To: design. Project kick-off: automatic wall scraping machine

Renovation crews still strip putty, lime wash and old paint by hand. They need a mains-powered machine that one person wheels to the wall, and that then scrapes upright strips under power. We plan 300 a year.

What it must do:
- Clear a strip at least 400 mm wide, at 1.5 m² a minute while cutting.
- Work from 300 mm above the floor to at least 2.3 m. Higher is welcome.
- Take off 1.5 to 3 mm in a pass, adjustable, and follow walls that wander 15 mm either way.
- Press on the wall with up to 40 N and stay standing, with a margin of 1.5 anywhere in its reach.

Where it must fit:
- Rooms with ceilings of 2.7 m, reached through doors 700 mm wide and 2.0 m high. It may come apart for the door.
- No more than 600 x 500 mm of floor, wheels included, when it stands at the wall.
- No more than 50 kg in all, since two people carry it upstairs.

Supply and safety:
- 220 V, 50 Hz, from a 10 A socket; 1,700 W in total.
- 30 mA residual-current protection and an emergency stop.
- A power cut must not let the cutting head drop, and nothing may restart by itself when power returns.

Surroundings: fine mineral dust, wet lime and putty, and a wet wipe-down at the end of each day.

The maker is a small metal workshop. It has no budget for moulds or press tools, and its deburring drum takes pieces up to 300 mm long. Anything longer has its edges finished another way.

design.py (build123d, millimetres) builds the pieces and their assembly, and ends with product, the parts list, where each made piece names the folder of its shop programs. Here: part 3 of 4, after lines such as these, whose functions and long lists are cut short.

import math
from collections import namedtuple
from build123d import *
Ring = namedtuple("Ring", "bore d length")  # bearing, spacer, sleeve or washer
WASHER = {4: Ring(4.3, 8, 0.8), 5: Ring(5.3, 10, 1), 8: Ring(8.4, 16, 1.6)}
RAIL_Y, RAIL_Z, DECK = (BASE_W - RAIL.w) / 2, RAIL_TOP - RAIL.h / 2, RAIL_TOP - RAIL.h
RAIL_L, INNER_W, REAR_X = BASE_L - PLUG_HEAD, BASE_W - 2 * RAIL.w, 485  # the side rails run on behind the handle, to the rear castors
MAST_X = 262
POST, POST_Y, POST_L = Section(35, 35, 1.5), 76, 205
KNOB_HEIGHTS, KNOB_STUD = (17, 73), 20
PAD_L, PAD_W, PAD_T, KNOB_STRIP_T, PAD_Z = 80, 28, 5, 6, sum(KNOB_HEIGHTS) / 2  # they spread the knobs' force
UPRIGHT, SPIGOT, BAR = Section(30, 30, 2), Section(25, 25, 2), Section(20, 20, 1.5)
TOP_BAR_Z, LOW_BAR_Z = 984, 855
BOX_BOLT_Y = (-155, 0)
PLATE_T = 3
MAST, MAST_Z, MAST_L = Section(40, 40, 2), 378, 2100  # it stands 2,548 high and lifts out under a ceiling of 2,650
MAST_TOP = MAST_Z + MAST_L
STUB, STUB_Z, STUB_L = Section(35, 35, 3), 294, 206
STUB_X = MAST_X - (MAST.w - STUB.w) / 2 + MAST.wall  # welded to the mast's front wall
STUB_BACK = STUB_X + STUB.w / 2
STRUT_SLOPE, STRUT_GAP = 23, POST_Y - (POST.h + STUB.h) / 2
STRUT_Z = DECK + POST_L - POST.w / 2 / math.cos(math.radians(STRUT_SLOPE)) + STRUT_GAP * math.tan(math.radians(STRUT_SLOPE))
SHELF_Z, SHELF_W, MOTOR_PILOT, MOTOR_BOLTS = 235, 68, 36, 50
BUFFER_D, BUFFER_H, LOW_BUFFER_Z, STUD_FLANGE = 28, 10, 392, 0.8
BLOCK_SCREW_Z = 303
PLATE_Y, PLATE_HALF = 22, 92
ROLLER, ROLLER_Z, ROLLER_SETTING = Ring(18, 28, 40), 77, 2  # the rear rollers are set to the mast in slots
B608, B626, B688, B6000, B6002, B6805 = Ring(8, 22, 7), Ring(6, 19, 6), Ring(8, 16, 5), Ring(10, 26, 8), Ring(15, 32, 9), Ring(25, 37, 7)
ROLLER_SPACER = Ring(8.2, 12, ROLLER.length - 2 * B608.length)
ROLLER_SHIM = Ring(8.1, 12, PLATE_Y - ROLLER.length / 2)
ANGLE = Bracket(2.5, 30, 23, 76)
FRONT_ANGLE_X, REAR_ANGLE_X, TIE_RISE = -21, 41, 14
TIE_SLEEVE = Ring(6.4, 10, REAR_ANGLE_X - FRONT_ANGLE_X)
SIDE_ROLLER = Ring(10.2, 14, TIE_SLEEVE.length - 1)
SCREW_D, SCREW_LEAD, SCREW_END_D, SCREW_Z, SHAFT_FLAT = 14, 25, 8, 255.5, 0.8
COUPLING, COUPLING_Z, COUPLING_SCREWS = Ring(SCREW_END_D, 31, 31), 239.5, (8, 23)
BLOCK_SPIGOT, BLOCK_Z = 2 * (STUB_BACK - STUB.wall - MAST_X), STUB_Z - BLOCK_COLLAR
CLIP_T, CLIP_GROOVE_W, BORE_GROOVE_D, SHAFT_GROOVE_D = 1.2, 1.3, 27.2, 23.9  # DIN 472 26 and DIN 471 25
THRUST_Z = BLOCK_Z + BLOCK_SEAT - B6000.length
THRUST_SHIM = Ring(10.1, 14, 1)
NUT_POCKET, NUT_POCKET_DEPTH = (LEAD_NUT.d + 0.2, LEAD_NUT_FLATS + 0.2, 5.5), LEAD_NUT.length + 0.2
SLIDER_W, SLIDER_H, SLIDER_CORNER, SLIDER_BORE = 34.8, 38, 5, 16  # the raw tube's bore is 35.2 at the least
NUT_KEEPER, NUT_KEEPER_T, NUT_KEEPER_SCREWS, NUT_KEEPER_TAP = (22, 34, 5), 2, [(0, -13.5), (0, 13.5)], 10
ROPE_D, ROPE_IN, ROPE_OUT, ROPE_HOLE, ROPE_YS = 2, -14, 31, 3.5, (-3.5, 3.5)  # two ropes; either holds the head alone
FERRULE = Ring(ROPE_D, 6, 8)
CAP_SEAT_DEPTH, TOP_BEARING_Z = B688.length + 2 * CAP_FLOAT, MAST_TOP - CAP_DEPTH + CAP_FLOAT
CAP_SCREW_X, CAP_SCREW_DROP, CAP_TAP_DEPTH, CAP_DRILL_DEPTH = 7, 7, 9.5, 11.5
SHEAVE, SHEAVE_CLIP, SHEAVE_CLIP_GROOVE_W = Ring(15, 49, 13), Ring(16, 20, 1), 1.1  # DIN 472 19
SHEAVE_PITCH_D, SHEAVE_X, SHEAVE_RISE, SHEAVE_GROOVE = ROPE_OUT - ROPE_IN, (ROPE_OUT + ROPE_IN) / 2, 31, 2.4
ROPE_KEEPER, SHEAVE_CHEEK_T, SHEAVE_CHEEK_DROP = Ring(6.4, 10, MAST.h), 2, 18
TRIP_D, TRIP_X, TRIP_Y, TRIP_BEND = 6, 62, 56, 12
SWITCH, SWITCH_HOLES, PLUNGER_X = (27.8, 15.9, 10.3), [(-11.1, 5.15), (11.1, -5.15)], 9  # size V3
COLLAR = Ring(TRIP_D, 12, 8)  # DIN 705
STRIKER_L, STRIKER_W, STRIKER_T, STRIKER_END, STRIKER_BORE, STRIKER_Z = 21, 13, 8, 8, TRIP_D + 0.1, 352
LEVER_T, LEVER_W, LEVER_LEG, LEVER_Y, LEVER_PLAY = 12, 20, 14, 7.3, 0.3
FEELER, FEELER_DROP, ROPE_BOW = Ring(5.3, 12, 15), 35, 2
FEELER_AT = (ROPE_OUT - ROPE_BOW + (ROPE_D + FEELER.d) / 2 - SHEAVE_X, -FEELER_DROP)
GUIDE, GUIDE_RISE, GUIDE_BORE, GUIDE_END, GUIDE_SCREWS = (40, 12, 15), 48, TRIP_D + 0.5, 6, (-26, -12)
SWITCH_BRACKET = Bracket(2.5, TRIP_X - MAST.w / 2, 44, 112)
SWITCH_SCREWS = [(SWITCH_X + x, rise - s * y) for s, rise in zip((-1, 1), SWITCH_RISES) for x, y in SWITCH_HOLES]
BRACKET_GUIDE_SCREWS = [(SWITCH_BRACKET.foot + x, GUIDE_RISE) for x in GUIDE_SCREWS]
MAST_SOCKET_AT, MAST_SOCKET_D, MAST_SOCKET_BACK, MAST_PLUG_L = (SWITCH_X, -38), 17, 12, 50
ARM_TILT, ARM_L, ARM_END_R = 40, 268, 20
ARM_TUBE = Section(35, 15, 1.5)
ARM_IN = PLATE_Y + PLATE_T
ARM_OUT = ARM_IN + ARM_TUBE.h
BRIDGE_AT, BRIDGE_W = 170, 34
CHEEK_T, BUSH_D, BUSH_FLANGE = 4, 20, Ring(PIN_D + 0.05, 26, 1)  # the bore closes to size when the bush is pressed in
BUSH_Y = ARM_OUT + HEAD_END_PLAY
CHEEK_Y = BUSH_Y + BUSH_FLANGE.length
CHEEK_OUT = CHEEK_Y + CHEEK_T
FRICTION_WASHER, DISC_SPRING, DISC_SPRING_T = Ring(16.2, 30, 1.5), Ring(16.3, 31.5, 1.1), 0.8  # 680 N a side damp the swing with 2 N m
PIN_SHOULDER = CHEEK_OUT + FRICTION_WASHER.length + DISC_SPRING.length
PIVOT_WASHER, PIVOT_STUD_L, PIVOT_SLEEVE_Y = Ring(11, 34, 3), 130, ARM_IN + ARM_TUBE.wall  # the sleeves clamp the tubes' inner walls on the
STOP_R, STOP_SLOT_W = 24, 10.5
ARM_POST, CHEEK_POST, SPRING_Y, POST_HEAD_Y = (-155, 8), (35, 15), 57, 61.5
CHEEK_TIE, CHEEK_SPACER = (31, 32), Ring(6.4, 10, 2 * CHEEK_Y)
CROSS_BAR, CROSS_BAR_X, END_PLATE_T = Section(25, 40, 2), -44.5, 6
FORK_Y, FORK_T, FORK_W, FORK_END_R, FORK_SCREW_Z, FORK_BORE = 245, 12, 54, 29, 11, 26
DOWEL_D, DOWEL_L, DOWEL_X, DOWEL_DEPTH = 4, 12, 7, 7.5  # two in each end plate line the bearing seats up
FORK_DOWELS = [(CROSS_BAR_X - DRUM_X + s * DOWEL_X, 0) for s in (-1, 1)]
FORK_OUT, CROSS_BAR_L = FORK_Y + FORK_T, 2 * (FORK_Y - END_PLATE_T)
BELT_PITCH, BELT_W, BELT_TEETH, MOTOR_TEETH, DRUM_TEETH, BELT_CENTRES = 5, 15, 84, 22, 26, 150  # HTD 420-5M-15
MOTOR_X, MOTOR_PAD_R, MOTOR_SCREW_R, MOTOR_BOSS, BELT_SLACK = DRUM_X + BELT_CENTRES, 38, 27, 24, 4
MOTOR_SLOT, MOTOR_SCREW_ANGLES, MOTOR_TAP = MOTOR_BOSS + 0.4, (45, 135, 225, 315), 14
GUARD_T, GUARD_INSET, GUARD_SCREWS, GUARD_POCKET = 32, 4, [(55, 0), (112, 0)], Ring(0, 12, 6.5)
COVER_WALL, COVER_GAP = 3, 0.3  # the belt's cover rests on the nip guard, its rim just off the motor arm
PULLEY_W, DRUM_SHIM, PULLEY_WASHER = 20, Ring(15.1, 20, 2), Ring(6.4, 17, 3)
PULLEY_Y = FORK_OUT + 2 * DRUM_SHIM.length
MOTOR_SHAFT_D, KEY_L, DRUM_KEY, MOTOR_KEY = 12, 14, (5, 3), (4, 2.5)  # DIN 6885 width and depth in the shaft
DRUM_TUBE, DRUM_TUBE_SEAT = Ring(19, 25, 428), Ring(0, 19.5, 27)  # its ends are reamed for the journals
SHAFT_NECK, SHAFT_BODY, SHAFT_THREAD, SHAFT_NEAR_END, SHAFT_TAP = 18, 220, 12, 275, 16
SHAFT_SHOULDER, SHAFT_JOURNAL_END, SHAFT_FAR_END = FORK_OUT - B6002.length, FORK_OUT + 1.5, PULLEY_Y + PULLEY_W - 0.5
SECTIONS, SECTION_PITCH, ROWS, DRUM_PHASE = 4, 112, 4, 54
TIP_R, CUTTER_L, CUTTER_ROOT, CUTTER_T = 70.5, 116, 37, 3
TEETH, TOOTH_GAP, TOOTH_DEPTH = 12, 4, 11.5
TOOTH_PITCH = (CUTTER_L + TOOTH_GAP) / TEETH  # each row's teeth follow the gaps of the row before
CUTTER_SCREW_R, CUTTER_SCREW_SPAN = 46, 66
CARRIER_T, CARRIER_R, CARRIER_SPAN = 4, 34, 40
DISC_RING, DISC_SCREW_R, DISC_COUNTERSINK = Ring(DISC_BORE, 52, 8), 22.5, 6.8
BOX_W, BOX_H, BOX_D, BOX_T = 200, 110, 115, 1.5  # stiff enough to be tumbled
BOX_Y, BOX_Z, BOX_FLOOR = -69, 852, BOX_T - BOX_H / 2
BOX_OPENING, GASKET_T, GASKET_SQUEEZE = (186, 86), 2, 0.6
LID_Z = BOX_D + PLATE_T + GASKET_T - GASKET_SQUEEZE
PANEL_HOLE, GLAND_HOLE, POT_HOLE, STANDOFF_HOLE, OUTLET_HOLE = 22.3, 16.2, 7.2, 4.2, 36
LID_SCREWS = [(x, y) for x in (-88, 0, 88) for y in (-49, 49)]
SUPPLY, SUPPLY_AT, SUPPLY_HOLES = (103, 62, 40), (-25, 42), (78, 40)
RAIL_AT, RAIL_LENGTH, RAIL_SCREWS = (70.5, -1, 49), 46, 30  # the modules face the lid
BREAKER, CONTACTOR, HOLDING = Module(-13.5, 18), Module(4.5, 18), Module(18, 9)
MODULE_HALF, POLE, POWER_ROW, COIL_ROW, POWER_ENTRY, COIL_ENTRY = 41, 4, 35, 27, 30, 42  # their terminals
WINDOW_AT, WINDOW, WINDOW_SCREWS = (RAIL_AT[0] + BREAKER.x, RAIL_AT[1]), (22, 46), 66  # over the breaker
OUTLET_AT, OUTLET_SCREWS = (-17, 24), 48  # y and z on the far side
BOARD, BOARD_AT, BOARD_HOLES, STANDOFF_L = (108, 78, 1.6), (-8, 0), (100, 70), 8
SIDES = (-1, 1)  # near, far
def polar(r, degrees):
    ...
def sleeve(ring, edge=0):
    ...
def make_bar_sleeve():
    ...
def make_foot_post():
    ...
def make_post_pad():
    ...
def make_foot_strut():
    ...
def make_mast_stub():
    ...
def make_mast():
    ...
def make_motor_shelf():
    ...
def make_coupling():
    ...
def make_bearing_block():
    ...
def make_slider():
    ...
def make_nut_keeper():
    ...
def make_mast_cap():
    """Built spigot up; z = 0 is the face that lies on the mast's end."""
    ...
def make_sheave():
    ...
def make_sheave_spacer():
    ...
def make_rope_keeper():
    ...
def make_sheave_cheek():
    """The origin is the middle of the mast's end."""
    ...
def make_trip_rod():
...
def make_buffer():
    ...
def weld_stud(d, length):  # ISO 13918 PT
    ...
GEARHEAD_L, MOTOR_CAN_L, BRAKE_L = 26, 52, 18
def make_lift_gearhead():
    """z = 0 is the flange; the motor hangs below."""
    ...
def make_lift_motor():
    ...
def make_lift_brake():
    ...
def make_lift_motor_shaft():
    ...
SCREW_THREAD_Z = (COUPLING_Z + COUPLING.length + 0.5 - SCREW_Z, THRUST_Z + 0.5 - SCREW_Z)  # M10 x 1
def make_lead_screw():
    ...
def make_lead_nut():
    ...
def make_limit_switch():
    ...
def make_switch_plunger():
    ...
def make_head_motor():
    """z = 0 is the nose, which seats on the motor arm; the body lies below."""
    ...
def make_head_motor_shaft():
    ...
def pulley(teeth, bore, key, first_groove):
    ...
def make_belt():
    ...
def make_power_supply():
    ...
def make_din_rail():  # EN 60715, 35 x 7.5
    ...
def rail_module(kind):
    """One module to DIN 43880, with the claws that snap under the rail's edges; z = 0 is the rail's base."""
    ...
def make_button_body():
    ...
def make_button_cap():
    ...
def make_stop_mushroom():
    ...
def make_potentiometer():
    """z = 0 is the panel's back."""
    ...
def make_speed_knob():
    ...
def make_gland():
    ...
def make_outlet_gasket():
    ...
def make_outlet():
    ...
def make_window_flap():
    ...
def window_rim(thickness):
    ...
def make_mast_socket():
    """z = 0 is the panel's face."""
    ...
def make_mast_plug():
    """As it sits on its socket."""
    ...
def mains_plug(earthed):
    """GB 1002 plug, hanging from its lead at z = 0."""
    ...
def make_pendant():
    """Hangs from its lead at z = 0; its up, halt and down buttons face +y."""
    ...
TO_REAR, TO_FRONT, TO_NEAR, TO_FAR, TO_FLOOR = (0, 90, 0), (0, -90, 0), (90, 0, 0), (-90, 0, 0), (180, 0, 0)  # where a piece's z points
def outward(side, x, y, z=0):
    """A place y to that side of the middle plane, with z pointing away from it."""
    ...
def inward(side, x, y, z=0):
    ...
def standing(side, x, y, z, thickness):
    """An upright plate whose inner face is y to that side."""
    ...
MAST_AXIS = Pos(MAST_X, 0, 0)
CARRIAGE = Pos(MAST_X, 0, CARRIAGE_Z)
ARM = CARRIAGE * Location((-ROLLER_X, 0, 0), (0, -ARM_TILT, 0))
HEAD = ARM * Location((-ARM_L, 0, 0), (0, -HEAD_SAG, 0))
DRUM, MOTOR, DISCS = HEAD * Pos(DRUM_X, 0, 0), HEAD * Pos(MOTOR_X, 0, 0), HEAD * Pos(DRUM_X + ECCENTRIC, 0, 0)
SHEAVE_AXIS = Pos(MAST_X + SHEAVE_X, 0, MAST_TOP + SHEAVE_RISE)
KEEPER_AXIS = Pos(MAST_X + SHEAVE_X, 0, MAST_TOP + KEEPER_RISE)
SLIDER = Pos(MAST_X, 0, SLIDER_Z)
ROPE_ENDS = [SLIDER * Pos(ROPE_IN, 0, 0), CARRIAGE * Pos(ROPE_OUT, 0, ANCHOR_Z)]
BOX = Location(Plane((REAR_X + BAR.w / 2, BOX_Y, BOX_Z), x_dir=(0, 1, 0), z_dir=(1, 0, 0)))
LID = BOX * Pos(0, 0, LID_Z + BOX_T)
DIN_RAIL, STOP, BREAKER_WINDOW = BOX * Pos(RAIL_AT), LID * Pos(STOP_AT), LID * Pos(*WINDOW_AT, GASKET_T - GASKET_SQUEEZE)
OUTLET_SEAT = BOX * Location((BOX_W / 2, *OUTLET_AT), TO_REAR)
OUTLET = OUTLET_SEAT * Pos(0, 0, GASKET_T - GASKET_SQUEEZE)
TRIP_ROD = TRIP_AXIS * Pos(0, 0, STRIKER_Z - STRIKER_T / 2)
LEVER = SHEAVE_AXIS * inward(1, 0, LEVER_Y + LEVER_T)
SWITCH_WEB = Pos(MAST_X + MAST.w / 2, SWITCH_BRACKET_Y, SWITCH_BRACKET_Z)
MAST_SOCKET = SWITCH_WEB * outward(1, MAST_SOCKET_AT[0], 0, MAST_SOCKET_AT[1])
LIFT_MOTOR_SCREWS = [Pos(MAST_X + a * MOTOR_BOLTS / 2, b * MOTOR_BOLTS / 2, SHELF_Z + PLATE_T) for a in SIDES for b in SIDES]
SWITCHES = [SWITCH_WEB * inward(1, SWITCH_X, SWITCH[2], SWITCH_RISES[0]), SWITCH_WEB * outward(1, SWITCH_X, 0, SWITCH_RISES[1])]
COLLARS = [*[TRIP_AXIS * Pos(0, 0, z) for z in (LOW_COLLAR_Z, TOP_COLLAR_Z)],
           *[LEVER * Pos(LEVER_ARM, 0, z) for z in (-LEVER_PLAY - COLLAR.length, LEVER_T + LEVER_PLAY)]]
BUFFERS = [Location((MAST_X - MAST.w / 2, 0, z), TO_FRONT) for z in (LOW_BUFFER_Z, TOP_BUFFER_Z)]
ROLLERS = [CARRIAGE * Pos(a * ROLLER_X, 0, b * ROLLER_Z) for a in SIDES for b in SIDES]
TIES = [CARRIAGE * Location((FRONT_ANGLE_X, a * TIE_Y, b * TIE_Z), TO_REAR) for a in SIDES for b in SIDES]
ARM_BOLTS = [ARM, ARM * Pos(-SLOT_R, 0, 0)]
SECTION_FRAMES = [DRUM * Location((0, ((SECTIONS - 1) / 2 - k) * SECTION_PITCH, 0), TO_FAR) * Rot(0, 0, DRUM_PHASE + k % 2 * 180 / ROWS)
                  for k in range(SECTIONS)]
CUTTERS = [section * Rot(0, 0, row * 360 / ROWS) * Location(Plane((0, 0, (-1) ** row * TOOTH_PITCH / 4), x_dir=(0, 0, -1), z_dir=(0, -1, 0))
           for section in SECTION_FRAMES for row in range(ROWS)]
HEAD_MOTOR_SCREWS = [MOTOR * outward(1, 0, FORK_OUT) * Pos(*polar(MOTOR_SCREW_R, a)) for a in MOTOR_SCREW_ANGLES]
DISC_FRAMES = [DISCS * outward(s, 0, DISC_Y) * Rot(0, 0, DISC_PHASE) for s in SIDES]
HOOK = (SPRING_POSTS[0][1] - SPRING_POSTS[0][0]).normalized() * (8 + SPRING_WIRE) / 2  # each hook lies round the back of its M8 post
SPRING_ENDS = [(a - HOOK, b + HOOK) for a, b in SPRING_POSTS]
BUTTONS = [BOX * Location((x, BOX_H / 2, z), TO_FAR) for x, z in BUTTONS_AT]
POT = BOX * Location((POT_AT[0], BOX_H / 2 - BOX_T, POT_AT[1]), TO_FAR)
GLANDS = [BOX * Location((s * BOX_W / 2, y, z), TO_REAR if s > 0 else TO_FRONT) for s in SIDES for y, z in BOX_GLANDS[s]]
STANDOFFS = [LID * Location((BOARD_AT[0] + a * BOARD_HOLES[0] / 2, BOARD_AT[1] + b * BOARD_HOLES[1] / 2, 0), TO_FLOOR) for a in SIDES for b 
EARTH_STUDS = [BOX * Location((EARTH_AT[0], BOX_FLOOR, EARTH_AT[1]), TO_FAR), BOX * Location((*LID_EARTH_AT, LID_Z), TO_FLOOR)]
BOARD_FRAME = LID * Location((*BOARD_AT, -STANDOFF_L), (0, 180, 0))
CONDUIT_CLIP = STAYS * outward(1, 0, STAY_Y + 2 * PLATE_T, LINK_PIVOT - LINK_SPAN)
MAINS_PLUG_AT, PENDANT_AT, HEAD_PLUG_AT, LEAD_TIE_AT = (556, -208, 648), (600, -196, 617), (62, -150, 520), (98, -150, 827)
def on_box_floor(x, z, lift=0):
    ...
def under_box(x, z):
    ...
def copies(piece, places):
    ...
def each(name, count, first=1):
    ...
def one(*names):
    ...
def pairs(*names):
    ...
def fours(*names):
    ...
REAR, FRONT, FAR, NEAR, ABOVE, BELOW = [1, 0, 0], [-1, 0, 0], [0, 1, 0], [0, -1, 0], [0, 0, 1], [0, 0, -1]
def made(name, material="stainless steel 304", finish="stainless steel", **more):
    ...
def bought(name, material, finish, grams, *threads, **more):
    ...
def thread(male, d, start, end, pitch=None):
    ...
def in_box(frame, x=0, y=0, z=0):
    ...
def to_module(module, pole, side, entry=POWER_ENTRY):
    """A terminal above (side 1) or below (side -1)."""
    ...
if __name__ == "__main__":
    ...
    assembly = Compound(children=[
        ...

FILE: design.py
        CONDUIT_CLIP * Location((0, 0, -PLATE_T), TO_FLOOR) * button_screw(6, 10),  # Clip screw-1

        *copies(make_foot_post(), [Pos(MAST_X, s * POST_Y, DECK) for s in SIDES]),  # Foot post
        *copies(make_post_pad(), [Location((MAST_X + POST.w / 2, s * POST_Y, DECK + PAD_Z), TO_REAR) for s in SIDES]),  # Post pad
        *copies(tube_plug(POST), [Pos(MAST_X, s * POST_Y, DECK + POST_L) for s in SIDES]),  # Post plug
        *copies(make_foot_strut(), [MAST_AXIS * Rot(0, 0, 90 * s) * Location((STUB.h / 2, 0, STRUT_Z), (0, 90 + STRUT_SLOPE, 180)) for s in SIDES]),  # Foot strut
        Pos(STUB_X, 0, STUB_Z) * make_mast_stub(),  # Mast stub-1
        Pos(MAST_X, 0, MAST_Z) * make_mast(),  # Mast-1
        Pos(MAST_X, 0, SHELF_Z) * make_motor_shelf(),  # Motor shelf-1
        Pos(MAST_X, 0, SHELF_Z) * make_lift_gearhead(),  # Lift gearhead-1
        Pos(MAST_X, 0, SHELF_Z - GEARHEAD_L) * make_lift_motor(),  # Lift motor-1
        Pos(MAST_X, 0, SHELF_Z - GEARHEAD_L - MOTOR_CAN_L) * make_lift_brake(),  # Lift brake-1
        Pos(MAST_X, 0, SHELF_Z) * make_lift_motor_shaft(),  # Lift motor shaft-1
        *copies(sleeve(WASHER[5]), LIFT_MOTOR_SCREWS),  # Lift motor washer
        *copies(button_screw(5, 12), [s * Pos(0, 0, WASHER[5].length) for s in LIFT_MOTOR_SCREWS]),  # Lift motor screw
        Pos(MAST_X, 0, COUPLING_Z) * make_coupling(),  # Coupling-1
        *copies(set_screw(6, 10), [Location((MAST_X + SHAFT_FLAT - SCREW_END_D / 2 - 10, 0, COUPLING_Z + z), TO_FRONT) for z in COUPLING_SCREWS]),  # Coupling screw
        Pos(MAST_X, 0, SCREW_Z) * make_lead_screw(),  # Lead screw-1
        Pos(MAST_X, 0, BLOCK_Z) * make_bearing_block(),  # Bearing block-1
        Location((STUB_BACK, 0, BLOCK_SCREW_Z), TO_REAR) * button_screw(4, 8),  # Block screw-1
        Pos(MAST_X, 0, THRUST_Z) * inner_ring(B6000),  # Foot bearing inner-1
        Pos(MAST_X, 0, THRUST_Z) * outer_ring(B6000),  # Foot bearing outer-1
        Pos(MAST_X, 0, THRUST_Z - CLIP_T) * circlip(22.6, BORE_GROOVE_D),  # Block circlip-1
        Pos(MAST_X, 0, THRUST_Z - THRUST_SHIM.length) * sleeve(THRUST_SHIM),  # Foot shim-1
        Location((MAST_X, 0, THRUST_Z - THRUST_SHIM.length), TO_FLOOR) * lock_nut(10),  # Foot lock nut-1
        SLIDER * make_slider(),  # Slider-1
        SLIDER * Pos(0, 0, SLIDER_H - NUT_POCKET_DEPTH) * make_lead_nut(),  # Lead nut-1
        SLIDER * Pos(0, 0, SLIDER_H) * make_nut_keeper(),  # Nut keeper-1
        *copies(button_screw(3, 10), [SLIDER * Pos(*at, SLIDER_H + NUT_KEEPER_T) for at in NUT_KEEPER_SCREWS]),  # Slider screw
        *copies(sleeve(FERRULE), [end * Pos(0, y, -FERRULE.length) for end in ROPE_ENDS for y in ROPE_YS]),  # Rope ferrule
        Location((MAST_X, 0, MAST_TOP), TO_FLOOR) * make_mast_cap(),  # Mast cap-1
        Pos(MAST_X, 0, TOP_BEARING_Z) * inner_ring(B688),  # Top bearing inner-1
        Pos(MAST_X, 0, TOP_BEARING_Z) * outer_ring(B688),  # Top bearing outer-1
        *copies(make_sheave_cheek(), [standing(s, MAST_X, MAST.h / 2, MAST_TOP, SHEAVE_CHEEK_T) for s in SIDES]),  # Sheave cheek
        KEEPER_AXIS * inward(1, 0, ROPE_KEEPER.length / 2) * make_rope_keeper(),  # Rope keeper-1
        *copies(button_screw(5, 12), [outward(s, MAST_X + a * CAP_SCREW_X, MAST.h / 2 + SHEAVE_CHEEK_T, MAST_TOP - CAP_SCREW_DROP) for s in SIDES for a in SIDES]),  # Cap screw
        SHEAVE_AXIS * Rot(TO_NEAR) * make_sheave(),  # Sheave-1
        SHEAVE_AXIS * inward(1, 0, B626.length / 2) * inner_ring(B626),  # Sheave bearing inner-1
        SHEAVE_AXIS * inward(1, 0, B626.length / 2) * outer_ring(B626),  # Sheave bearing outer-1
        SHEAVE_AXIS * outward(-1, 0, B626.length / 2) * circlip(*SHEAVE_CLIP),  # Sheave circlip-1
        *copies(make_sheave_spacer(), [SHEAVE_AXIS * outward(s, 0, B626.length / 2) for s in SIDES]),  # Sheave spacer
        *copies(hex_bolt(6, 55), [axis * outward(-1, 0, MAST.h / 2 + SHEAVE_CHEEK_T) for axis in (SHEAVE_AXIS, KEEPER_AXIS)]),  # Sheave bolt
        *copies(lock_nut(6), [axis * outward(1, 0, MAST.h / 2 + SHEAVE_CHEEK_T) for axis in (SHEAVE_AXIS, KEEPER_AXIS)]),  # Sheave nut
        *copies(make_buffer(), BUFFERS),  # Buffer
        *copies(weld_stud(8, BUFFER_H), BUFFERS),  # Buffer stud
        *copies(make_limit_switch(), SWITCHES),  # Limit switch
        *copies(make_switch_plunger(), SWITCHES),  # Limit switch plunger
        *copies(button_screw(3, 14), [SWITCH_WEB * outward(1, x, SWITCH[2], z) for x, z in SWITCH_SCREWS]),  # Switch screw
        SWITCH_WEB * Rot(TO_NEAR) * make_switch_bracket(),  # Switch bracket-1
        SWITCH_WEB * outward(1, SWITCH_BRACKET.foot, 0, GUIDE_RISE) * make_rod_guide(),  # Rod guide-1
        *copies(button_screw(4, 20), [SWITCH_WEB * outward(1, x, GUIDE[2], z) for x, z in BRACKET_GUIDE_SCREWS]),  # Guide screw
        TRIP_ROD * make_trip_rod(),  # Trip rod-1
        TRIP_ROD * make_striker(),  # Striker-1
        TRIP_ROD * Location((STRIKER_END, 0, STRIKER_T / 2), TO_REAR) * set_screw(4, 5),  # Striker screw-1
        *copies(make_collar(), COLLARS),  # Trip collar
        *copies(set_screw(4, 5), [c * Location((TRIP_D / 2 + 5, 0, COLLAR.length / 2), TO_REAR) for c in COLLARS]),  # Collar screw
        LEVER * make_slack_lever(),  # Slack lever-1
        LEVER * Pos(*FEELER_AT, LEVER_T) * make_rope_feeler(),  # Rope feeler-1
        LEVER * Pos(*FEELER_AT, LEVER_T + FEELER.length) * button_screw(5, 25),  # Feeler screw-1
        MAST_SOCKET * make_mast_socket(),  # Mast socket-1
        MAST_SOCKET * Location((0, 0, -SWITCH_BRACKET.t), TO_FLOOR) * plain_nut(MAST_SOCKET_D, 22, 3),  # Mast socket nut-1
        MAST_SOCKET * make_mast_plug(),  # Mast plug-1

        *copies(make_slotted_plate(), [CARRIAGE * standing(s, 0, PLATE_Y, 0, PLATE_T) for s in SIDES]),  # Slotted plate
        *copies(make_rear_plate(), [CARRIAGE * standing(s, 0, PLATE_Y, 0, PLATE_T) for s in SIDES]),  # Rear plate
        CARRIAGE * Location((FRONT_ANGLE_X, 0, -PLATE_HALF), (0, 180, 0)) * make_tie_angle(),  # Tie angle-1
        CARRIAGE * Location((FRONT_ANGLE_X, 0, PLATE_HALF), (0, 0, 180)) * make_tie_angle(),  # Tie angle-2
        CARRIAGE * Location((REAR_ANGLE_X, 0, -PLATE_HALF), TO_FLOOR) * make_tie_angle(),  # Tie angle-3
        CARRIAGE * Pos(REAR_ANGLE_X, 0, PLATE_HALF) * make_anchor_angle(),  # Anchor angle-1
        *copies(make_roller(), [r * inward(1, 0, ROLLER.length / 2) for r in ROLLERS]),  # Roller
        *copies(inner_ring(B608), [r * inward(s, 0, ROLLER.length / 2) for r in ROLLERS for s in SIDES]),  # Roller bearing inner
        *copies(outer_ring(B608), [r * inward(s, 0, ROLLER.length / 2) for r in ROLLERS for s in SIDES]),  # Roller bearing outer

        *copies(make_roller_spacer(), [r * inward(1, 0, ROLLER_SPACER.length / 2) for r in ROLLERS]),  # Roller spacer
        *copies(sleeve(ROLLER_SHIM), [r * inward(s, 0, PLATE_Y) for r in ROLLERS for s in SIDES]),  # Roller shim
        *copies(hex_bolt(8, 60), [r * outward(-1, 0, ARM_IN) for r in ROLLERS]),  # Roller bolt
        *copies(lock_nut(8), [r * outward(1, 0, ARM_IN) for r in ROLLERS]),  # Roller nut
        *copies(make_tie_sleeve(), TIES),  # Tie sleeve
        *copies(make_side_roller(), [t * Pos(0, 0, (TIE_SLEEVE.length - SIDE_ROLLER.length) / 2) for t in TIES]),  # Side roller
        *copies(hex_bolt(6, 90), [t * Pos(0, 0, TIE_SLEEVE.length + ANGLE.t) for t in TIES]),  # Tie bolt
        *copies(lock_nut(6), [t * Location((0, 0, -ANGLE.t), TO_FLOOR) for t in TIES]),  # Tie nut
        ROPE_ENDS[1] * make_rope_anchor(),  # Rope anchor-1

        ARM * Location((0, -(ARM_IN + ARM_OUT) / 2, 0), TO_FRONT) * make_near_arm_tube(),  # Near arm tube-1
        ARM * Location((0, (ARM_IN + ARM_OUT) / 2, 0), TO_FRONT) * make_far_arm_tube(),  # Far arm tube-1
        *copies(make_crush_sleeve(), [b * inward(s, 0, ARM_OUT) for s in SIDES for b in ARM_BOLTS]),  # Crush sleeve
        *copies(make_post_sleeve(), [ARM * outward(s, ARM_POST[0], ARM_IN, ARM_POST[1]) for s in SIDES]),  # Post sleeve
        *copies(make_stop_sleeve(), [ARM * outward(s, STOP_R - ARM_L, ARM_IN) for s in SIDES]),  # Stop sleeve
        *copies(make_bridge_sleeve(), [ARM * Location((-BRIDGE_AT, s * (ARM_IN + ARM_OUT) / 2, ARM_TUBE.w / 2), TO_FLOOR) for s in SIDES]),  # Bridge sleeve
        *copies(make_arm_spacer(), [b * inward(1, 0, PLATE_Y) for b in ARM_BOLTS]),  # Arm spacer
        *copies(sleeve(WASHER[8]), [b * outward(s, 0, ARM_OUT) for s in SIDES for b in ARM_BOLTS]),  # Arm washer
        *copies(hex_bolt(8, 100), [b * outward(-1, 0, ARM_OUT + WASHER[8].length) for b in ARM_BOLTS]),  # Arm bolt
        *copies(lock_nut(8), [b * outward(1, 0, ARM_OUT + WASHER[8].length) for b in ARM_BOLTS]),  # Arm nut
        ARM * Pos(-BRIDGE_AT, 0, ARM_TUBE.w / 2) * make_arm_bridge(),  # Arm bridge-1
        *copies(hex_bolt(5, 45), [ARM * Pos(-BRIDGE_AT, s * (ARM_IN + ARM_OUT) / 2, ARM_TUBE.w / 2 + PLATE_T) for s in SIDES]),  # Bridge bolt
        *copies(lock_nut(5), [ARM * Location((-BRIDGE_AT, s * (ARM_IN + ARM_OUT) / 2, -ARM_TUBE.w / 2), TO_FLOOR) for s in SIDES]),  # Bridge nut
        HEAD * inward(1, 0, ARM_IN) * make_pivot_boss(),  # Pivot boss-1
        *copies(make_pivot_sleeve(), [HEAD * outward(s, 0, PIVOT_SLEEVE_Y) for s in SIDES]),  # Pivot sleeve
        *copies(sleeve(FRICTION_WASHER), [HEAD * outward(s, 0, CHEEK_OUT) for s in SIDES]),  # Friction washer
        *copies(make_disc_spring(), [HEAD * outward(s, 0, CHEEK_OUT + FRICTION_WASHER.length) for s in SIDES]),  # Disc spring
        *copies(sleeve(PIVOT_WASHER), [HEAD * outward(s, 0, PIN_SHOULDER) for s in SIDES]),  # Pivot washer
        HEAD * outward(-1, 0, PIVOT_STUD_L / 2) * shank(10, PIVOT_STUD_L),  # Pivot bolt-1
        *copies(lock_nut(10), [HEAD * outward(s, 0, PIN_SHOULDER + PIVOT_WASHER.length) for s in SIDES]),  # Pivot nut
        *copies(cap_screw(6, 25), [ARM * outward(s, STOP_R - ARM_L, ARM_OUT) for s in SIDES]),  # Stop screw
        *copies(lock_nut(6), [ARM * inward(s, STOP_R - ARM_L, ARM_IN) for s in SIDES]),  # Stop nut
        *copies(hex_bolt(8, 45), [ARM * outward(s, ARM_POST[0], POST_HEAD_Y, ARM_POST[1]) for s in SIDES]),  # Arm post screw
        *copies(plain_nut(8), [ARM * outward(s, ARM_POST[0], ARM_OUT, ARM_POST[1]) for s in SIDES]),  # Arm post outer nut
        *copies(plain_nut(8), [ARM * inward(s, ARM_POST[0], ARM_IN, ARM_POST[1]) for s in SIDES]),  # Arm post inner nut
        *copies(make_head_spring(), [Location(Plane(a, x_dir=HOOK.cross(Vector(FAR)), z_dir=b - a)) for a, b in SPRING_ENDS]),  # Head spring

        HEAD * inward(1, CROSS_BAR_X, CROSS_BAR_L / 2) * make_cross_bar(),  # Cross bar-1
        *copies(make_end_plate(), [HEAD * inward(s, CROSS_BAR_X, FORK_Y) for s in SIDES]),  # End plate
        *copies(make_cheek(), [HEAD * standing(s, 0, CHEEK_Y, 0, CHEEK_T) for s in SIDES]),  # Cheek
        *copies(make_head_bush(), [HEAD * outward(s, 0, BUSH_Y) for s in SIDES]),  # Head bush
        *copies(cap_screw(8, 20), [HEAD * outward(s, CHEEK_POST[0], POST_HEAD_Y, CHEEK_POST[1]) for s in SIDES]),  # Spring post
        *copies(plain_nut(8), [HEAD * outward(s, CHEEK_POST[0], CHEEK_OUT, CHEEK_POST[1]) for s in SIDES]),  # Spring post nut
        HEAD * inward(1, CHEEK_TIE[0], CHEEK_Y, CHEEK_TIE[1]) * make_cheek_spacer(),  # Cheek spacer-1
        HEAD * outward(-1, CHEEK_TIE[0], CHEEK_OUT, CHEEK_TIE[1]) * hex_bolt(6, 100),  # Cheek bolt-1
        HEAD * outward(1, CHEEK_TIE[0], CHEEK_OUT, CHEEK_TIE[1]) * lock_nut(6),  # Cheek nut-1
        *copies(make_dowel(), [DRUM * inward(s, x, FORK_Y + DOWEL_DEPTH - 0.5) for s in SIDES for x, _ in FORK_DOWELS]),  # Fork dowel
        DRUM * outward(-1, 0, FORK_Y) * make_fork_arm(),  # Fork arm-1
        DRUM * outward(1, 0, FORK_Y) * make_motor_arm(),  # Motor arm-1
        *copies(cap_screw(6, 20), [HEAD * outward(s, CROSS_BAR_X, FORK_OUT, a * FORK_SCREW_Z) for s in SIDES for a in SIDES]),  # Fork screw
        *copies(inner_ring(B6002), [DRUM * outward(s, 0, SHAFT_SHOULDER) for s in SIDES]),  # Drum bearing inner
        *copies(outer_ring(B6002), [DRUM * outward(s, 0, SHAFT_SHOULDER) for s in SIDES]),  # Drum bearing outer
        DRUM * inward(1, 0, DRUM_TUBE.length / 2) * make_drum_tube(),  # Drum tube-1
        DRUM * Rot(TO_NEAR) * make_idle_journal(),  # Idle journal-1
        DRUM * Rot(TO_FAR) * make_drive_journal(),  # Drive journal-1
        *copies(sleeve(DRUM_SHIM), [DRUM * outward(s, 0, FORK_OUT + k * DRUM_SHIM.length) for s, k in ((-1, 0), (1, 0), (1, 1))]),  # Drum shim
        DRUM * outward(-1, 0, FORK_OUT + DRUM_SHIM.length) * lock_nut(SHAFT_THREAD),  # Drum nut-1
        *copies(make_carrier(), [f * Pos(0, 0, (s * CARRIER_SPAN - CARRIER_T) / 2) for f in SECTION_FRAMES for s in SIDES[::-1]]),  # Carrier
        *copies(make_cutter_seat(), [c * Pos(0, 0, CUTTER_T) for c in CUTTERS]),  # Cutter seat
        *copies(make_cutter_bar(), CUTTERS),  # Cutter bar
        *copies(make_carbide_tip(), [c * Pos((k - (TEETH - 1) / 2) * TOOTH_PITCH, TIP_R) for c in CUTTERS for k in range(TEETH)]),  # Carbide tip
        *copies(button_screw(6, 10), [c * Location((s * CUTTER_SCREW_SPAN / 2, CUTTER_SCREW_R, 0), TO_FLOOR) for c in CUTTERS for s in SIDES]),  # Cutter screw
        *copies(make_eccentric_hub(), [DRUM * inward(s, 0, FORK_Y) * Rot(0, 0, -90) for s in SIDES]),  # Eccentric hub
        *copies(button_screw(4, 20), [DRUM * outward(s, 0, FORK_OUT) * Pos(*at) for s in SIDES for at in INDEX_SCREWS]),  # Index screw
        *copies(inner_ring(B6805), [d * Pos(0, 0, -B6805.length) for d in DISC_FRAMES]),  # Disc bearing inner
        *copies(outer_ring(B6805), [d * Pos(0, 0, -B6805.length) for d in DISC_FRAMES]),  # Disc bearing outer
        *copies(circlip(SHAFT_GROOVE_D, 28.6), [d * Pos(0, 0, -B6805.length - CLIP_T) for d in DISC_FRAMES]),  # Hub circlip
        *copies(make_disc_ring(), [d * Pos(0, 0, -DISC_RING.length) for d in DISC_FRAMES]),  # Disc ring
        *copies(make_guide_disc(), DISC_FRAMES),  # Guide disc
        *copies(countersunk_screw(3, 10), [d * Pos(*polar(DISC_SCREW_R, 45 + 90 * k), PLATE_T) for d in DISC_FRAMES for k in range(4)]),  # Disc screw
        MOTOR * outward(1, 0, FORK_Y) * make_head_motor(),  # Head motor-1
        MOTOR * outward(1, 0, FORK_Y) * make_head_motor_shaft(),  # Head motor shaft-1
        *copies(sleeve(WASHER[5]), HEAD_MOTOR_SCREWS),  # Head motor washer
        *copies(button_screw(5, 25), [s * Pos(0, 0, WASHER[5].length) for s in HEAD_MOTOR_SCREWS]),  # Head motor screw
        DRUM * outward(1, 0, FORK_OUT) * make_nip_guard(),  # Nip guard-1
        DRUM * outward(1, 0, FORK_OUT + COVER_GAP) * make_belt_cover(),  # Belt cover-1
        *copies(button_screw(5, 45), [DRUM * outward(1, x, FORK_OUT + GUARD_T + COVER_WALL) for x, _ in GUARD_SCREWS]),  # Guard screw
        DRUM * outward(1, B6002.bore / 2 - DRUM_KEY[1], PULLEY_Y + PULLEY_W / 2) * parallel_key(DRUM_KEY[0]),  # Drum key-1
        MOTOR * outward(1, MOTOR_SHAFT_D / 2 - MOTOR_KEY[1], PULLEY_Y + PULLEY_W / 2) * parallel_key(MOTOR_KEY[0]),  # Motor key-1
        DRUM * outward(1, 0, PULLEY_Y) * pulley(DRUM_TEETH, B6002.bore, DRUM_KEY, 180 / DRUM_TEETH),  # Drum pulley-1
        MOTOR * outward(1, 0, PULLEY_Y) * pulley(MOTOR_TEETH, MOTOR_SHAFT_D, MOTOR_KEY, 180 / MOTOR_TEETH),  # Motor pulley-1
        DRUM * outward(1, 0, PULLEY_Y + PULLEY_W / 2) * make_belt(),  # Belt-1
        DRUM * outward(1, 0, PULLEY_Y + PULLEY_W) * sleeve(PULLEY_WASHER),  # Drum pulley washer-1
        DRUM * outward(1, 0, PULLEY_Y + PULLEY_W + PULLEY_WASHER.length) * button_screw(6, 14),  # Drum pulley screw-1
        MOTOR * outward(1, 0, PULLEY_Y + PULLEY_W) * sleeve(Ring(5.3, 15, 1.2)),  # Motor pulley washer-1
        MOTOR * outward(1, 0, PULLEY_Y + PULLEY_W + 1.2) * button_screw(5, 12),  # Motor pulley screw-1
        Location(HEAD_PLUG_AT, (0, 0, -30)) * mains_plug(False),  # Head plug-1
        Location(LEAD_TIE_AT, (0, -20, 0)) * sleeve(Ring(19, 21, 5)),  # Cable tie-1

        BOX * make_control_box(),  # Control box-1
        BOX * Location((0, BOX_H / 2, 0), TO_NEAR) * make_box_top(),  # Box top-1
        BOX * Location((0, BOX_FLOOR, 0), TO_NEAR) * make_box_floor(),  # Box floor-1
        BOX * Pos(0, 0, BOX_D) * make_lid_frame(),  # Lid frame-1
        *copies(make_bar_sleeve(), [Location((REAR_X + BAR.w / 2, y, LOW_BAR_Z), TO_FRONT) for y in BOX_BOLT_Y]),  # Bar sleeve
        *copies(hex_bolt(6, 30), [Location((REAR_X - BAR.w / 2, y, LOW_BAR_Z), TO_FRONT) for y in BOX_BOLT_Y]),  # Box bolt
        *copies(lock_nut(6), [BOX * Pos(x, y, BOX_T) for x, y, _ in BOX_FRONT_HOLES]),  # Box nut
        BOX * Pos(0, 0, BOX_D + PLATE_T) * make_lid_gasket(),  # Lid gasket-1
        BOX * Pos(0, 0, LID_Z) * make_box_lid(),  # Box lid-1
        *copies(button_screw(4, 8), [LID * Pos(x, y) for x, y in LID_SCREWS]),  # Lid screw
        on_box_floor(*SUPPLY_AT) * make_power_supply(),  # Power supply-1
        *copies(button_screw(3, 5), [under_box(*at) for at in SUPPLY_SCREWS]),  # Supply screw
        BOX * Location(Plane((RAIL_AT[0], BOX_FLOOR, RAIL_BRACKET_Z), x_dir=(0, 0, 1), z_dir=(0, 1, 0))) * make_rail_bracket(),  # Rail bracket-1
        *copies(button_screw(4, 6), [under_box(*at) for at in BRACKET_SCREWS]),  # Rail bracket screw
        DIN_RAIL * make_din_rail(),  # DIN rail-1
        *copies(button_screw(4, 6), [DIN_RAIL * Pos(s * RAIL_SCREWS / 2, 0, 1) for s in SIDES]),  # DIN rail screw
        DIN_RAIL * Pos(BREAKER.x, 0) * rail_module(BREAKER),  # Breaker-1
        DIN_RAIL * Pos(CONTACTOR.x, 0) * rail_module(CONTACTOR),  # Contactor-1
        DIN_RAIL * Pos(HOLDING.x, 0) * rail_module(HOLDING),  # Holding contact-1
        BREAKER_WINDOW * window_rim(4),  # Breaker window-1
        LID * Pos(WINDOW_AT) * window_rim(GASKET_T),  # Window gasket-1
        BREAKER_WINDOW * make_window_flap(),  # Breaker window flap-1
        *copies(button_screw(4, 12), [BREAKER_WINDOW * Pos(0, s * WINDOW_SCREWS / 2, 4) for s in SIDES]),  # Window screw
        *copies(plain_nut(4), [LID * Pos(WINDOW_AT) * Location((0, s * WINDOW_SCREWS / 2, -BOX_T), TO_FLOOR) for s in SIDES]),  # Window nut
        *copies(button_screw(4, 8), [s * Location((0, 0, -BOX_T), TO_FLOOR) for s in EARTH_STUDS]),  # Earth stud
        *copies(sleeve(WASHER[4]), EARTH_STUDS),  # Earth washer
        *copies(sleeve(WASHER[4]), [s * Pos(0, 0, WASHER[4].length) for s in EARTH_STUDS]),  # Earth ring terminal
        *copies(plain_nut(4), [s * Pos(0, 0, 2 * WASHER[4].length) for s in EARTH_STUDS]),  # Earth nut
        *copies(make_button_body(), BUTTONS),  # Push button
        *copies(make_button_cap(), BUTTONS),  # Push button cap
        *copies(plain_nut(22, 25, 3), [b * Location((0, 0, -BOX_T), TO_FLOOR) for b in (*BUTTONS, STOP)]),  # Button nut
        POT * make_potentiometer(),  # Potentiometer-1
        POT * Pos(0, 0, BOX_T) * plain_nut(7, 10, 2),  # Potentiometer nut-1
        POT * Pos(0, 0, 9) * make_speed_knob(),  # Speed knob-1
        POT * Location((8, 0, 14), TO_REAR) * set_screw(3, 5),  # Knob screw-1
        *copies(make_gland(), GLANDS),  # Cable gland
        *copies(plain_nut(16, 21, 5), [g * Location((0, 0, -BOX_T), TO_FLOOR) for g in GLANDS]),  # Gland nut
        STOP * make_button_body(),  # Emergency stop-1
        STOP * make_stop_mushroom(),  # Emergency stop head-1
        OUTLET * make_outlet(),  # Outlet-1
        OUTLET_SEAT * make_outlet_gasket(),  # Outlet gasket-1
        *copies(button_screw(4, 12), [OUTLET * Pos(0, s * OUTLET_SCREWS / 2, 4) for s in SIDES]),  # Outlet screw
        *copies(plain_nut(4), [OUTLET_SEAT * Location((0, s * OUTLET_SCREWS / 2, -BOX_T), TO_FLOOR) for s in SIDES]),  # Outlet nut
        *copies(sleeve(Ring(3, STANDOFF_HOLE, STANDOFF_L)), STANDOFFS),  # Standoff
        BOARD_FRAME * make_lift_board(),  # Lift board-1
        *copies(button_screw(3, 6), [s * Pos(0, 0, STANDOFF_L + BOARD[2]) for s in STANDOFFS]),  # Board screw
        Location(MAINS_PLUG_AT, (0, 0, -40)) * mains_plug(True),  # Mains plug-1
        Location(PENDANT_AT, (0, 0, -40)) * make_pendant(),  # Pendant-1
    ])

    CASTOR = "swivel castor with brake, 100 x 26 rubber, plate 82 x 62, 70 kg"
    KNOB = "star knob 32, M6x25 stud, DIN 6336"
    LIFT_MOTOR = "planetary gear motor 24 V 60 W, 14:1, 210 rpm, 2.2 N m, with spring-applied brake"
    LEAD_SCREW = "lead screw 14 x 25, 2205 long, ends machined, with polymer nut"
    HEAD_MOTOR = "geared universal motor 220 V 1600 W, 3600 rpm, double insulated"
    LIMIT_SWITCH = "sealed V3 limit switch with overtravel plunger, 6 mm stroke, NC, 24 V 3 A"
    BUTTON = "push button 22 mm, raised, IP65, 1 NO 1 NC, 250 V 5 A"
    STOP_BUTTON = "emergency stop button 22 mm, 30 mm head, twist release, IP65, 2 NC, 250 V 10 A"
    BREAKER_COVER = "hinged window for one DIN module, IP54"
    ALUMINIUM, ACETAL, DRUM_STEEL = ("aluminium 6061-T6", "aluminium"), ("acetal (POM)", "white plastic"), ("structural steel S355", "nickel")  # bearing seats masked
    STANDARD = {  # screws in tapped holes of head, drum and lift drive are set with thread locker; the spring posts' nuts take 8 N m
        "ISO4017 M5x45": ["Bridge bolt"], "ISO4017 M6x30": ["Box bolt"], "ISO4017 M6x55": ["Sheave bolt"], "ISO4017 M6x90": ["Tie bolt"],
        "ISO4017 M6x100": ["Cheek bolt"], "ISO4017 M8x45": ["Handle bolt", "Arm post screw"], "ISO4017 M8x55": ["Stay bolt"],
        "ISO4017 M8x60": ["Roller bolt"], "ISO4017 M8x100": ["Arm bolt"], "ROD M10x130": ["Pivot bolt"], "ISO2338 4x12": ["Fork dowel"],
        "ISO4762 M6x20": ["Fork screw"], "ISO4762 M6x25": ["Stop screw"], "ISO4762 M8x20": ["Spring post"],
        "ISO7380 M3x5": ["Supply screw"], "ISO7380 M3x6": ["Board screw"], "ISO7380 M3x10": ["Slider screw"], "ISO7380 M3x14": ["Switch screw"],
        "ISO7380 M4x6": ["DIN rail screw", "Rail bracket screw"], "ISO7380 M4x8": ["Block screw", "Lid screw", "Earth stud"],
        "ISO7380 M4x12": ["Outlet screw", "Window screw"], "ISO7380 M4x20": ["Index screw", "Guide screw"],
        "ISO7380 M5x12": ["Lift motor screw", "Cap screw", "Motor pulley screw"], "ISO7380 M5x25": ["Head motor screw", "Feeler screw"],
        "ISO7380 M5x45": ["Guard screw"], "ISO7380 M6x10": ["Cutter screw", "Clip screw"], "ISO7380 M6x14": ["Link screw", "Drum pulley screw"],
        "ISO10642 M3x10": ["Disc screw"],
        "ISO4026 M3x5": ["Knob screw"], "ISO4026 M4x5": ["Collar screw", "Striker screw"], "ISO4026 M6x10": ["Coupling screw"],
        "ISO4032 M4": ["Earth nut", "Outlet nut", "Window nut"], "ISO4032 M8": ["Arm post outer nut", "Arm post inner nut", "Spring post nut"],
        "ISO7040 M5": ["Bridge nut"], "ISO7040 M6": ["Link nut", "Sheave nut", "Tie nut", "Cheek nut", "Stop nut", "Box nut"],
        "ISO7040 M8": ["Handle nut", "Stay nut", "Roller nut", "Arm nut"],
        "ISO10511 M10": ["Pivot nut"], "ISO10511 M10x1": ["Foot lock nut"], "ISO7040 M12": ["Drum nut"],
        "ISO7089 M5": ["Lift motor washer", "Head motor washer"], "ISO7089 M8": ["Arm washer", "Handle washer"], "STANDOFF M3x8": ["Standoff"],
        **{f"BEARING {size}": [f"{name} bearing inner", f"{name} bearing outer"]
           for size, name in ((608, "Roller"), (626, "Sheave"), (688, "Top"), (6000, "Foot"), (6002, "Drum"), (6805, "Disc"))},
    }
    STAINLESS = ["Side rail", "Rear rail", "Bearer", "Socket", "Knob strip", "Castor strap", "Handle stub", "Handle sleeve", "Upright", "Spigot", "Top bar", "Lower bar",
                 "Stay plate", "Stay spacer", "Bar sleeve", "Hanging link", "Foot post", "Post pad", "Foot strut", "Mast stub", "Mast", "Motor shelf",
                 "Coupling", "Nut keeper", "Sheave cheek", "Sheave spacer", "Rope keeper", "Slotted plate", "Rear plate", "Tie angle", "Anchor angle",
                 "Roller spacer", "Tie sleeve", "Rope anchor", "Near arm tube", "Far arm tube", "Crush sleeve", "Post sleeve", "Stop sleeve",
                 "Bridge sleeve", "Arm spacer", "Arm bridge", "Pivot boss", "Pivot sleeve", "Cross bar", "End plate", "Cheek", "Cheek spacer",
                 "Guide disc", "Trip rod", "Switch bracket", "Control box", "Box top", "Box floor", "Lid frame", "Box lid", "Rail bracket"]
    CUTTER_COUNT = SECTIONS * ROWS
    ROPE_TOP = MAST_TOP + SHEAVE_RISE
    LEAD_OVER_ARM = (84, -30, 995)
    MOTOR_LEAD_AT = (MAST_X + 34, 0, SHELF_Z - GEARHEAD_L - MOTOR_CAN_L + 12)
    BRAKE_LEAD_AT = (MAST_X + 28, 0, SHELF_Z - GEARHEAD_L - MOTOR_CAN_L - BRAKE_L / 2)
    UNDER_THE_BRACKET = [(305, 27, 296), (297, 35, 280), (288, 52, 283), (284, 55, 305)]
    MAINS_END, LIFT_LEAD_END = [in_box(gland, z=-9) for gland in GLANDS[1:]]
    EARTH_RING, LID_EARTH_RING = [in_box(stud, -4.5, 0, 1.5) for stud in EARTH_STUDS]
    BREAKER_L, BREAKER_N = [to_module(BREAKER, pole, -1) for pole in (-POLE, POLE)]
    COIL_PLUS, COIL_MINUS = [to_module(CONTACTOR, pole, 1, COIL_ENTRY) for pole in (POLE, -POLE)]
    COIL = [  # five turns through the tie: the lead is 2.5 m long, and reaches the outlet from the top of the stroke
        (92, -150, 826), (87, -150, 781), (42, -150, 760), (5, -150, 790), (30, -150, 845), (3, -150, 900), (35, -150, 893), (80, -152, 866),
        (96, -156, 827), (66, -160, 749), (30, -160, 719), (8, -160, 760), (35, -160, 855), (70, -157, 858),
        (96, -144, 827), (80, -142, 762), (45, -140, 716), (12, -140, 750), (28, -140, 830), (40, -140, 880), (76, -143, 868),
        (102, -154, 829), (84, -165, 775), (48, -170, 745), (12, -170, 775), (36, -170, 850), (45, -170, 885), (80, -163, 866),
        (102, -146, 829), (84, -135, 776), (45, -130, 748), (14, -130, 780), (38, -130, 862), (74, -136, 862)]

    product = {
        "name": "Automatic wall scraping machine",
        "yearly": 300,
        "pieces": {
            **{k: v for name in STAINLESS for k, v in made(name).items()},
            **made("Bearing block", *ALUMINIUM), **made("Mast cap", *ALUMINIUM), **made("Fork arm", *ALUMINIUM), **made("Motor arm", *ALUMINIUM),
            **made("Eccentric hub", ALUMINIUM[0], "black anodised aluminium"), **made("Disc ring", *ALUMINIUM),
            **made("Slider", *ACETAL), **made("Sheave", *ACETAL), **made("Roller", *ACETAL), **made("Side roller", *ACETAL),
            **made("Slack lever", *ACETAL), **made("Rope feeler", *ACETAL), **made("Rod guide", *ACETAL), **made("Striker", *ACETAL),
            **made("Nip guard", ACETAL[0], "black plastic"), **made("Belt cover", ACETAL[0], "black plastic"), **made("Lid gasket", "foam", "black rubber"),
            **made("Rail weight", "mild steel S235", "black paint"), **made("Bearer weight", "mild steel S235", "black paint"),
            **made("Drum tube", *DRUM_STEEL), **made("Idle journal", *DRUM_STEEL), **made("Drive journal", *DRUM_STEEL),
            **made("Carrier", *DRUM_STEEL), **made("Cutter seat", *DRUM_STEEL),
            **made("Cutter bar", "alloy steel 42CrMo4", "nickel"), **made("Head bush", "phosphor bronze", "bronze"),
            **made("Head spring", "spring steel", "steel"), **made("Lift board", "FR4", "green"),
            **{name: {"bought": size, "finish": "zinc steel"} for size, names in STANDARD.items() for name in names},
            "Star knob": bought(KNOB, "pa6, glass-filled", "black plastic", 9),
            "Star knob stud": bought(KNOB, "zinc steel", "zinc steel", 8, thread(True, 6, (0, 0, 0), (0, 0, -KNOB_STUD))),
            "Rail plug": bought("tube end plug for tube 30 x 30 x 1.5", "polyethylene", "black plastic", 4),
            "Upright plug": bought("tube end plug for tube 30 x 30 x 2", "polyethylene", "black plastic", 4),
            "Post plug": bought("tube end plug for tube 35 x 35 x 1.5", "polyethylene", "black plastic", 5),
            "Bearer plug": bought("tube end plug for tube 75 x 25 x 3", "polyethylene", "black plastic", 8),
            "Castor plate": bought(CASTOR, "steel", "zinc steel", 190),
            "Castor fork": bought(CASTOR, "steel", "zinc steel", 290),
            "Castor wheel": bought(CASTOR, "PP", "grey plastic", 70),
            "Castor tyre": bought(CASTOR, "rubber", "#55504c plastic", 100),
            "Castor pedal": bought(CASTOR, "steel", "zinc steel", 50),
            "Lift gearhead": bought(LIFT_MOTOR, "steel", "aluminium", 520,
                                    *[thread(False, 5, (a * MOTOR_BOLTS / 2, b * MOTOR_BOLTS / 2, 0), (a * MOTOR_BOLTS / 2, b * MOTOR_BOLTS / 2, -12)) for a in SIDES for b in SIDES]),
            "Lift motor": bought(LIFT_MOTOR, "steel", "black paint", 680),
            "Lift brake": bought(LIFT_MOTOR, "steel", "zinc steel", 250),
            "Lift motor shaft": bought(LIFT_MOTOR, "steel", "steel", 15),
            "Lead screw": bought(LEAD_SCREW, "stainless steel", "steel", 2120, thread(True, 10, (0, 0, SCREW_THREAD_Z[1]), (0, 0, SCREW_THREAD_Z[0]), 1)),
            "Lead nut": bought(LEAD_SCREW, "acetal", "#d8cf9a plastic", 10),
            "Block circlip": bought("bore circlip DIN 472 26 x 1.2", "spring steel", "blackened steel", 1.6, flexible=True),
            "Sheave circlip": bought("bore circlip DIN 472 19 x 1", "spring steel", "blackened steel", 0.8, flexible=True),
            "Hub circlip": bought("shaft circlip DIN 471 25 x 1.2", "spring steel", "blackened steel", 1.8, flexible=True),
            "Foot shim": bought("shim ring DIN 988 10 x 14 x 1", "steel", "steel", 0.6),
            "Roller shim": bought("shim ring DIN 988 8 x 12 x 2", "stainless steel", "steel", 1),
            "Drum shim": bought("shim ring DIN 988 15 x 20 x 2", "steel", "steel", 2),
            "Pivot washer": bought("large washer DIN 440 M10, 11 x 34 x 3", "steel", "blackened steel", 19),
            "Friction washer": bought("thrust washer 16 x 30 x 1.5, sintered bronze", "bronze", "bronze", 6),
            "Disc spring": bought("disc spring DIN 2093 C 31.5 x 16.3 x 0.8, 1.85 high when free", "spring steel", "blackened steel", 3.6, flexible=True),
            "Carbide tip": bought("carbide saw tip K30, 8 x 6.5 x 2, ground and pre-tinned", "tungsten carbide", "steel", 1.5),
            "Drum pulley washer": bought("thick washer DIN 6340 M6, hardened", "steel", "zinc steel", 4.5),
            "Motor pulley washer": bought("large washer ISO 7093 M5", "steel", "zinc steel", 1.5),
            "Rope ferrule": bought("swaged stop ferrule for 2 mm wire rope", "copper", "copper", 1.8),
            "Buffer": bought("stop disc 28 x 10, polyurethane 95 A on a steel core, tapped M8", "steel", "light grey plastic", 16,
                             thread(False, 8, (0, 0, 1), (0, 0, BUFFER_H))),
            "Buffer stud": bought("weld stud ISO 13918 PT M8x10, A2", "stainless steel 304", "stainless steel", 3.6, thread(True, 8, (0, 0, 1), (0, 0, 10))),
            "Trip collar": bought("shaft collar DIN 705 A 6, A2", "stainless steel", "steel", 5,
                                  thread(False, 4, (TRIP_D / 2, 0, COLLAR.length / 2), (COLLAR.d / 2, 0, COLLAR.length / 2))),
            "Limit switch": bought(LIMIT_SWITCH, "pbt", "black plastic", 8),
            "Limit switch plunger": bought(LIMIT_SWITCH, "acetal", "red plastic", 0.3),
            "Mast socket": bought("circular connector 17 mm, panel socket, 9 pins, 5 A, keyed, IP68", "PA66", "black plastic", 12,
                                  thread(True, MAST_SOCKET_D, (0, 0, 0), (0, 0, -MAST_SOCKET_BACK), 1), thread(True, 20, (0, 0, 3), (0, 0, 12), 1)),
            "Mast socket nut": bought("panel nut M17 x 1", "PA66", "black plastic", 1, thread(False, MAST_SOCKET_D, (0, 0, 0), (0, 0, 3), 1)),
            "Mast plug": bought("circular connector 17 mm, cable plug, 9 pins, 5 A, keyed, IP68", "PA66", "black plastic", 18,
                                thread(False, 20, (0, 0, 4), (0, 0, 12), 1)),
            "Head motor": bought(HEAD_MOTOR, "PA6-GF30", "black plastic", 2500,
                                 *[thread(False, 5, (*polar(MOTOR_SCREW_R, a), 0), (*polar(MOTOR_SCREW_R, a), -MOTOR_TAP)) for a in MOTOR_SCREW_ANGLES]),
            "Head motor shaft": bought(HEAD_MOTOR, "steel", "steel", 75,
                                       thread(False, 5, (0, 0, SHAFT_FAR_END - FORK_Y), (0, 0, SHAFT_FAR_END - FORK_Y - 14))),
            "Drum key": bought("parallel key DIN 6885 A 5 x 5 x 14", "steel C45", "steel", 2.5),
            "Motor key": bought("parallel key DIN 6885 A 4 x 4 x 14", "steel C45", "steel", 1.6),
            "Drum pulley": bought("timing pulley HTD 5M, 26 teeth, 15 mm belt, bore 15, keyway", "aluminium 6061", "black paint", 58),
            "Motor pulley": bought("timing pulley HTD 5M, 22 teeth, 15 mm belt, bore 12, keyway", "aluminium 6061", "black paint", 41),
            "Belt": bought("timing belt HTD 5M, high-torque grade, 15 wide, endless, 420 long, 84 teeth", "rubber", "black rubber", 23, flexible=True),
            "Head plug": bought("two-pin mains plug 250 V 10 A, moulded on its lead", "PVC", "black plastic", 25),
            "Mains plug": bought("earthed mains plug 250 V 10 A, moulded on its lead", "PVC", "black plastic", 35),
            "Pendant": bought("pendant switch, up, halt and down, 24 V 1 A, on its lead", "ABS", "#dcd260 plastic", 70),
            "Conduit clip": bought("conduit clip 15, tapped M6", "steel", "black paint", 9, thread(False, 6, (0, 0, 0), (0, 0, 8.5))),
            "Cable tie": bought("cable tie 5 mm", "PA6", "white plastic", 0.3, flexible=True),
            "Power supply": bought("enclosed power supply 24 V 130 W, 5.4 A, 103 x 62 x 40, with plug-in leads", "aluminium", "aluminium", 280,
                                   *[thread(False, 3, (a * SUPPLY_HOLES[0] / 2, b * SUPPLY_HOLES[1] / 2, 0), (a * SUPPLY_HOLES[0] / 2, b * SUPPLY_HOLES[1] / 2, 5)) for a in SIDES for b in SIDES]),
            "DIN rail": bought("top-hat rail EN 60715 35 x 7.5, 46 long", "steel", "zinc steel", 17),
            "Breaker": bought("residual-current circuit breaker 1P+N, 230 V 10 A 30 mA, clips on DIN rail", "PA6 V0", "light grey plastic", 120),

            "Contactor": bought("modular contactor 2 NO, 25 A, coil 24 V DC with suppressor, clips on DIN rail", "PA6 V0", "light grey plastic", 130),
            "Holding contact": bought("auxiliary switch 1 NO, 230 V 5 A, for the modular contactor, clips on DIN rail", "PA6 V0", "light grey plastic", 35),
            "Earth washer": bought("serrated lock washer DIN 6798 A 4.3", "stainless steel", "steel", 0.2),
            "Earth ring terminal": bought("earth ring terminal M4", "copper", "tin", 0.3),
            "Push button": bought(BUTTON, "zinc", "chrome", 30, thread(True, 22, (0, 0, 0), (0, 0, -14), 1)),
            "Push button cap": bought(BUTTON, "PC", "black plastic", 5),
            "Emergency stop": bought(STOP_BUTTON, "PA6 V0", "yellow plastic", 22, thread(True, 22, (0, 0, 0), (0, 0, -14), 1)),
            "Emergency stop head": bought(STOP_BUTTON, "PC", "red plastic", 8),
            "Button nut": bought("panel nut M22 x 1", "brass", "nickel", 4, thread(False, 22, (0, 0, 0), (0, 0, 3), 1)),
            "Potentiometer": bought("sealed rotary potentiometer 16 mm, IP65, 50k linear, shaft 20, M7", "steel", "zinc steel", 7, thread(True, 7, (0, 0, 0), (0, 0, 7), 0.75)),
            "Potentiometer nut": bought("panel nut M7 x 0.75", "brass", "nickel", 0.8, thread(False, 7, (0, 0, 0), (0, 0, 2), 0.75)),
            "Speed knob": bought("control knob 18, bore 6, for a set screw", "aluminium 6061", "black paint", 8, thread(False, 3, (3, 0, 5), (8.4, 0, 5))),
            "Cable gland": bought("cable gland M16 x 1.5, with an insert to suit its leads", "PA6", "white plastic", 7, thread(True, 16, (0, 0, 0), (0, 0, -8), 1.5)),
            "Gland nut": bought("gland lock nut M16 x 1.5", "PA6", "white plastic", 1, thread(False, 16, (0, 0, 0), (0, 0, 5), 1.5)),
            "Outlet": bought("panel mains outlet GB 1002 with flap, IP54, 250 V 10 A", "PC V0", "black plastic", 35),
            "Outlet gasket": bought("foam gasket, sold with the outlet", "foam", "black rubber", 0.4),
            "Breaker window": bought(BREAKER_COVER, "PC V0", "light grey plastic", 8),
            "Breaker window flap": bought(BREAKER_COVER, "PC V0", "clear", 6),
            "Window gasket": bought("foam gasket, sold with the hinged window", "foam", "black rubber", 0.5),
        },
        "bodies": {
            "frame": ["Bearer-1"],
            "carriage": [*pairs("Slotted plate", "Rear plate"), *each("Tie angle", 3), *one("Anchor angle", "Rope anchor"), *each("Rope ferrule", 2, 3),
                         *each("Roller bearing inner", 8), *each("Roller shim", 8),
                         *fours("Roller spacer", "Roller bolt", "Roller nut", "Tie sleeve", "Tie bolt", "Tie nut")],
            "arm": [*pairs("Arm spacer", "Arm bolt", "Arm nut", "Bridge bolt", "Bridge nut", "Pivot washer", "Pivot sleeve", "Stop screw", "Stop nut",
                           "Arm post screw", "Arm post outer nut", "Arm post inner nut", "Head spring", "Post sleeve", "Stop sleeve", "Bridge sleeve",
                           "Friction washer", "Disc spring", "Pivot nut"),
                    *fours("Crush sleeve", "Arm washer"), *one("Near arm tube", "Far arm tube", "Arm bridge", "Pivot boss", "Pivot bolt")],
            "head": [*one("Cross bar", "Fork arm", "Motor arm", "Head motor", "Belt", "Nip guard", "Belt cover", "Cheek spacer", "Cheek bolt", "Cheek nut"),
                     *fours("Fork screw", "Head motor screw", "Head motor washer", "Index screw", "Fork dowel"),
                     *pairs("End plate", "Cheek", "Head bush", "Spring post", "Drum bearing outer", "Eccentric hub", "Disc bearing inner", "Hub circlip",
                            "Spring post nut", "Guard screw")],
            "drum": [*one("Drum tube", "Idle journal", "Drive journal", "Drum nut", "Drum key", "Drum pulley", "Drum pulley washer", "Drum pulley screw"),
                     *pairs("Drum bearing inner"), *each("Carrier", 2 * SECTIONS), *each("Cutter seat", CUTTER_COUNT), *each("Cutter bar", CUTTER_COUNT),
                     *each("Carbide tip", TEETH * CUTTER_COUNT), *each("Cutter screw", 2 * CUTTER_COUNT), *each("Drum shim", 3)],
            "head lead": one("Head plug", "Cable tie"), "mains plug": one("Mains plug"), "pendant": one("Pendant"),
            "head rotor": one("Head motor shaft", "Motor key", "Motor pulley", "Motor pulley washer", "Motor pulley screw"),
            "lift screw": [*one("Lead screw", "Coupling", "Lift motor shaft", "Foot bearing inner", "Foot shim", "Foot lock nut", "Top bearing inner"),
                           *pairs("Coupling screw")],
            "slider": [*one("Slider", "Lead nut", "Nut keeper"), *pairs("Slider screw", "Rope ferrule")],
            "trip rod": [*one("Trip rod", "Striker", "Striker screw"), *fours("Trip collar", "Collar screw")],
            "slack lever": one("Slack lever", "Rope feeler", "Feeler screw"),
            "sheave": one("Sheave", "Sheave bearing outer", "Sheave circlip"),
            **{f"guide disc {k}": [f"Guide disc-{k}", f"Disc ring-{k}", f"Disc bearing outer-{k}", *each("Disc screw", 4, 4 * k - 3)] for k in (1, 2)},
            **{f"limit switch {k}": [f"Limit switch plunger-{k}"] for k in (1, 2)},
            **{f"roller {k}": [f"Roller-{k}", *each("Roller bearing outer", 2, 2 * k - 1)] for k in range(1, 5)},
            **{f"side roller {k}": [f"Side roller-{k}"] for k in range(1, 5)},
            **{f"castor {k}": [f"Castor fork-{k}"] for k in (1, 3)},  # the rear ones, 2 and 4, are strapped to the frame
            **{f"wheel {k}": [f"Castor wheel-{k}", f"Castor tyre-{k}"] for k in range(1, 5)},
            **{f"pedal {k}": [f"Castor pedal-{k}"] for k in range(1, 5)},
        },
        "joins": [
            # the studs are shot on; all other welds are TIG, the castors' plates and forks with 309L wire after their zinc is ground off
            *[[f"Side rail-{k}", other, "weld"] for k in (1, 2) for other in ("Bearer-1", "Rear rail-1", f"Handle stub-{k}", *each("Castor plate", 2, 2 * k - 1))],
            *[[f"Socket-{k}", other, "weld"] for k in (1, 2) for other in ("Bearer-1", f"Knob strip-{k}")],
            *[[f"Castor strap-{k}", f"Castor {part}-{(k + 1) // 2 * 2}", "weld"] for k in range(1, 5) for part in ("plate", "fork")],
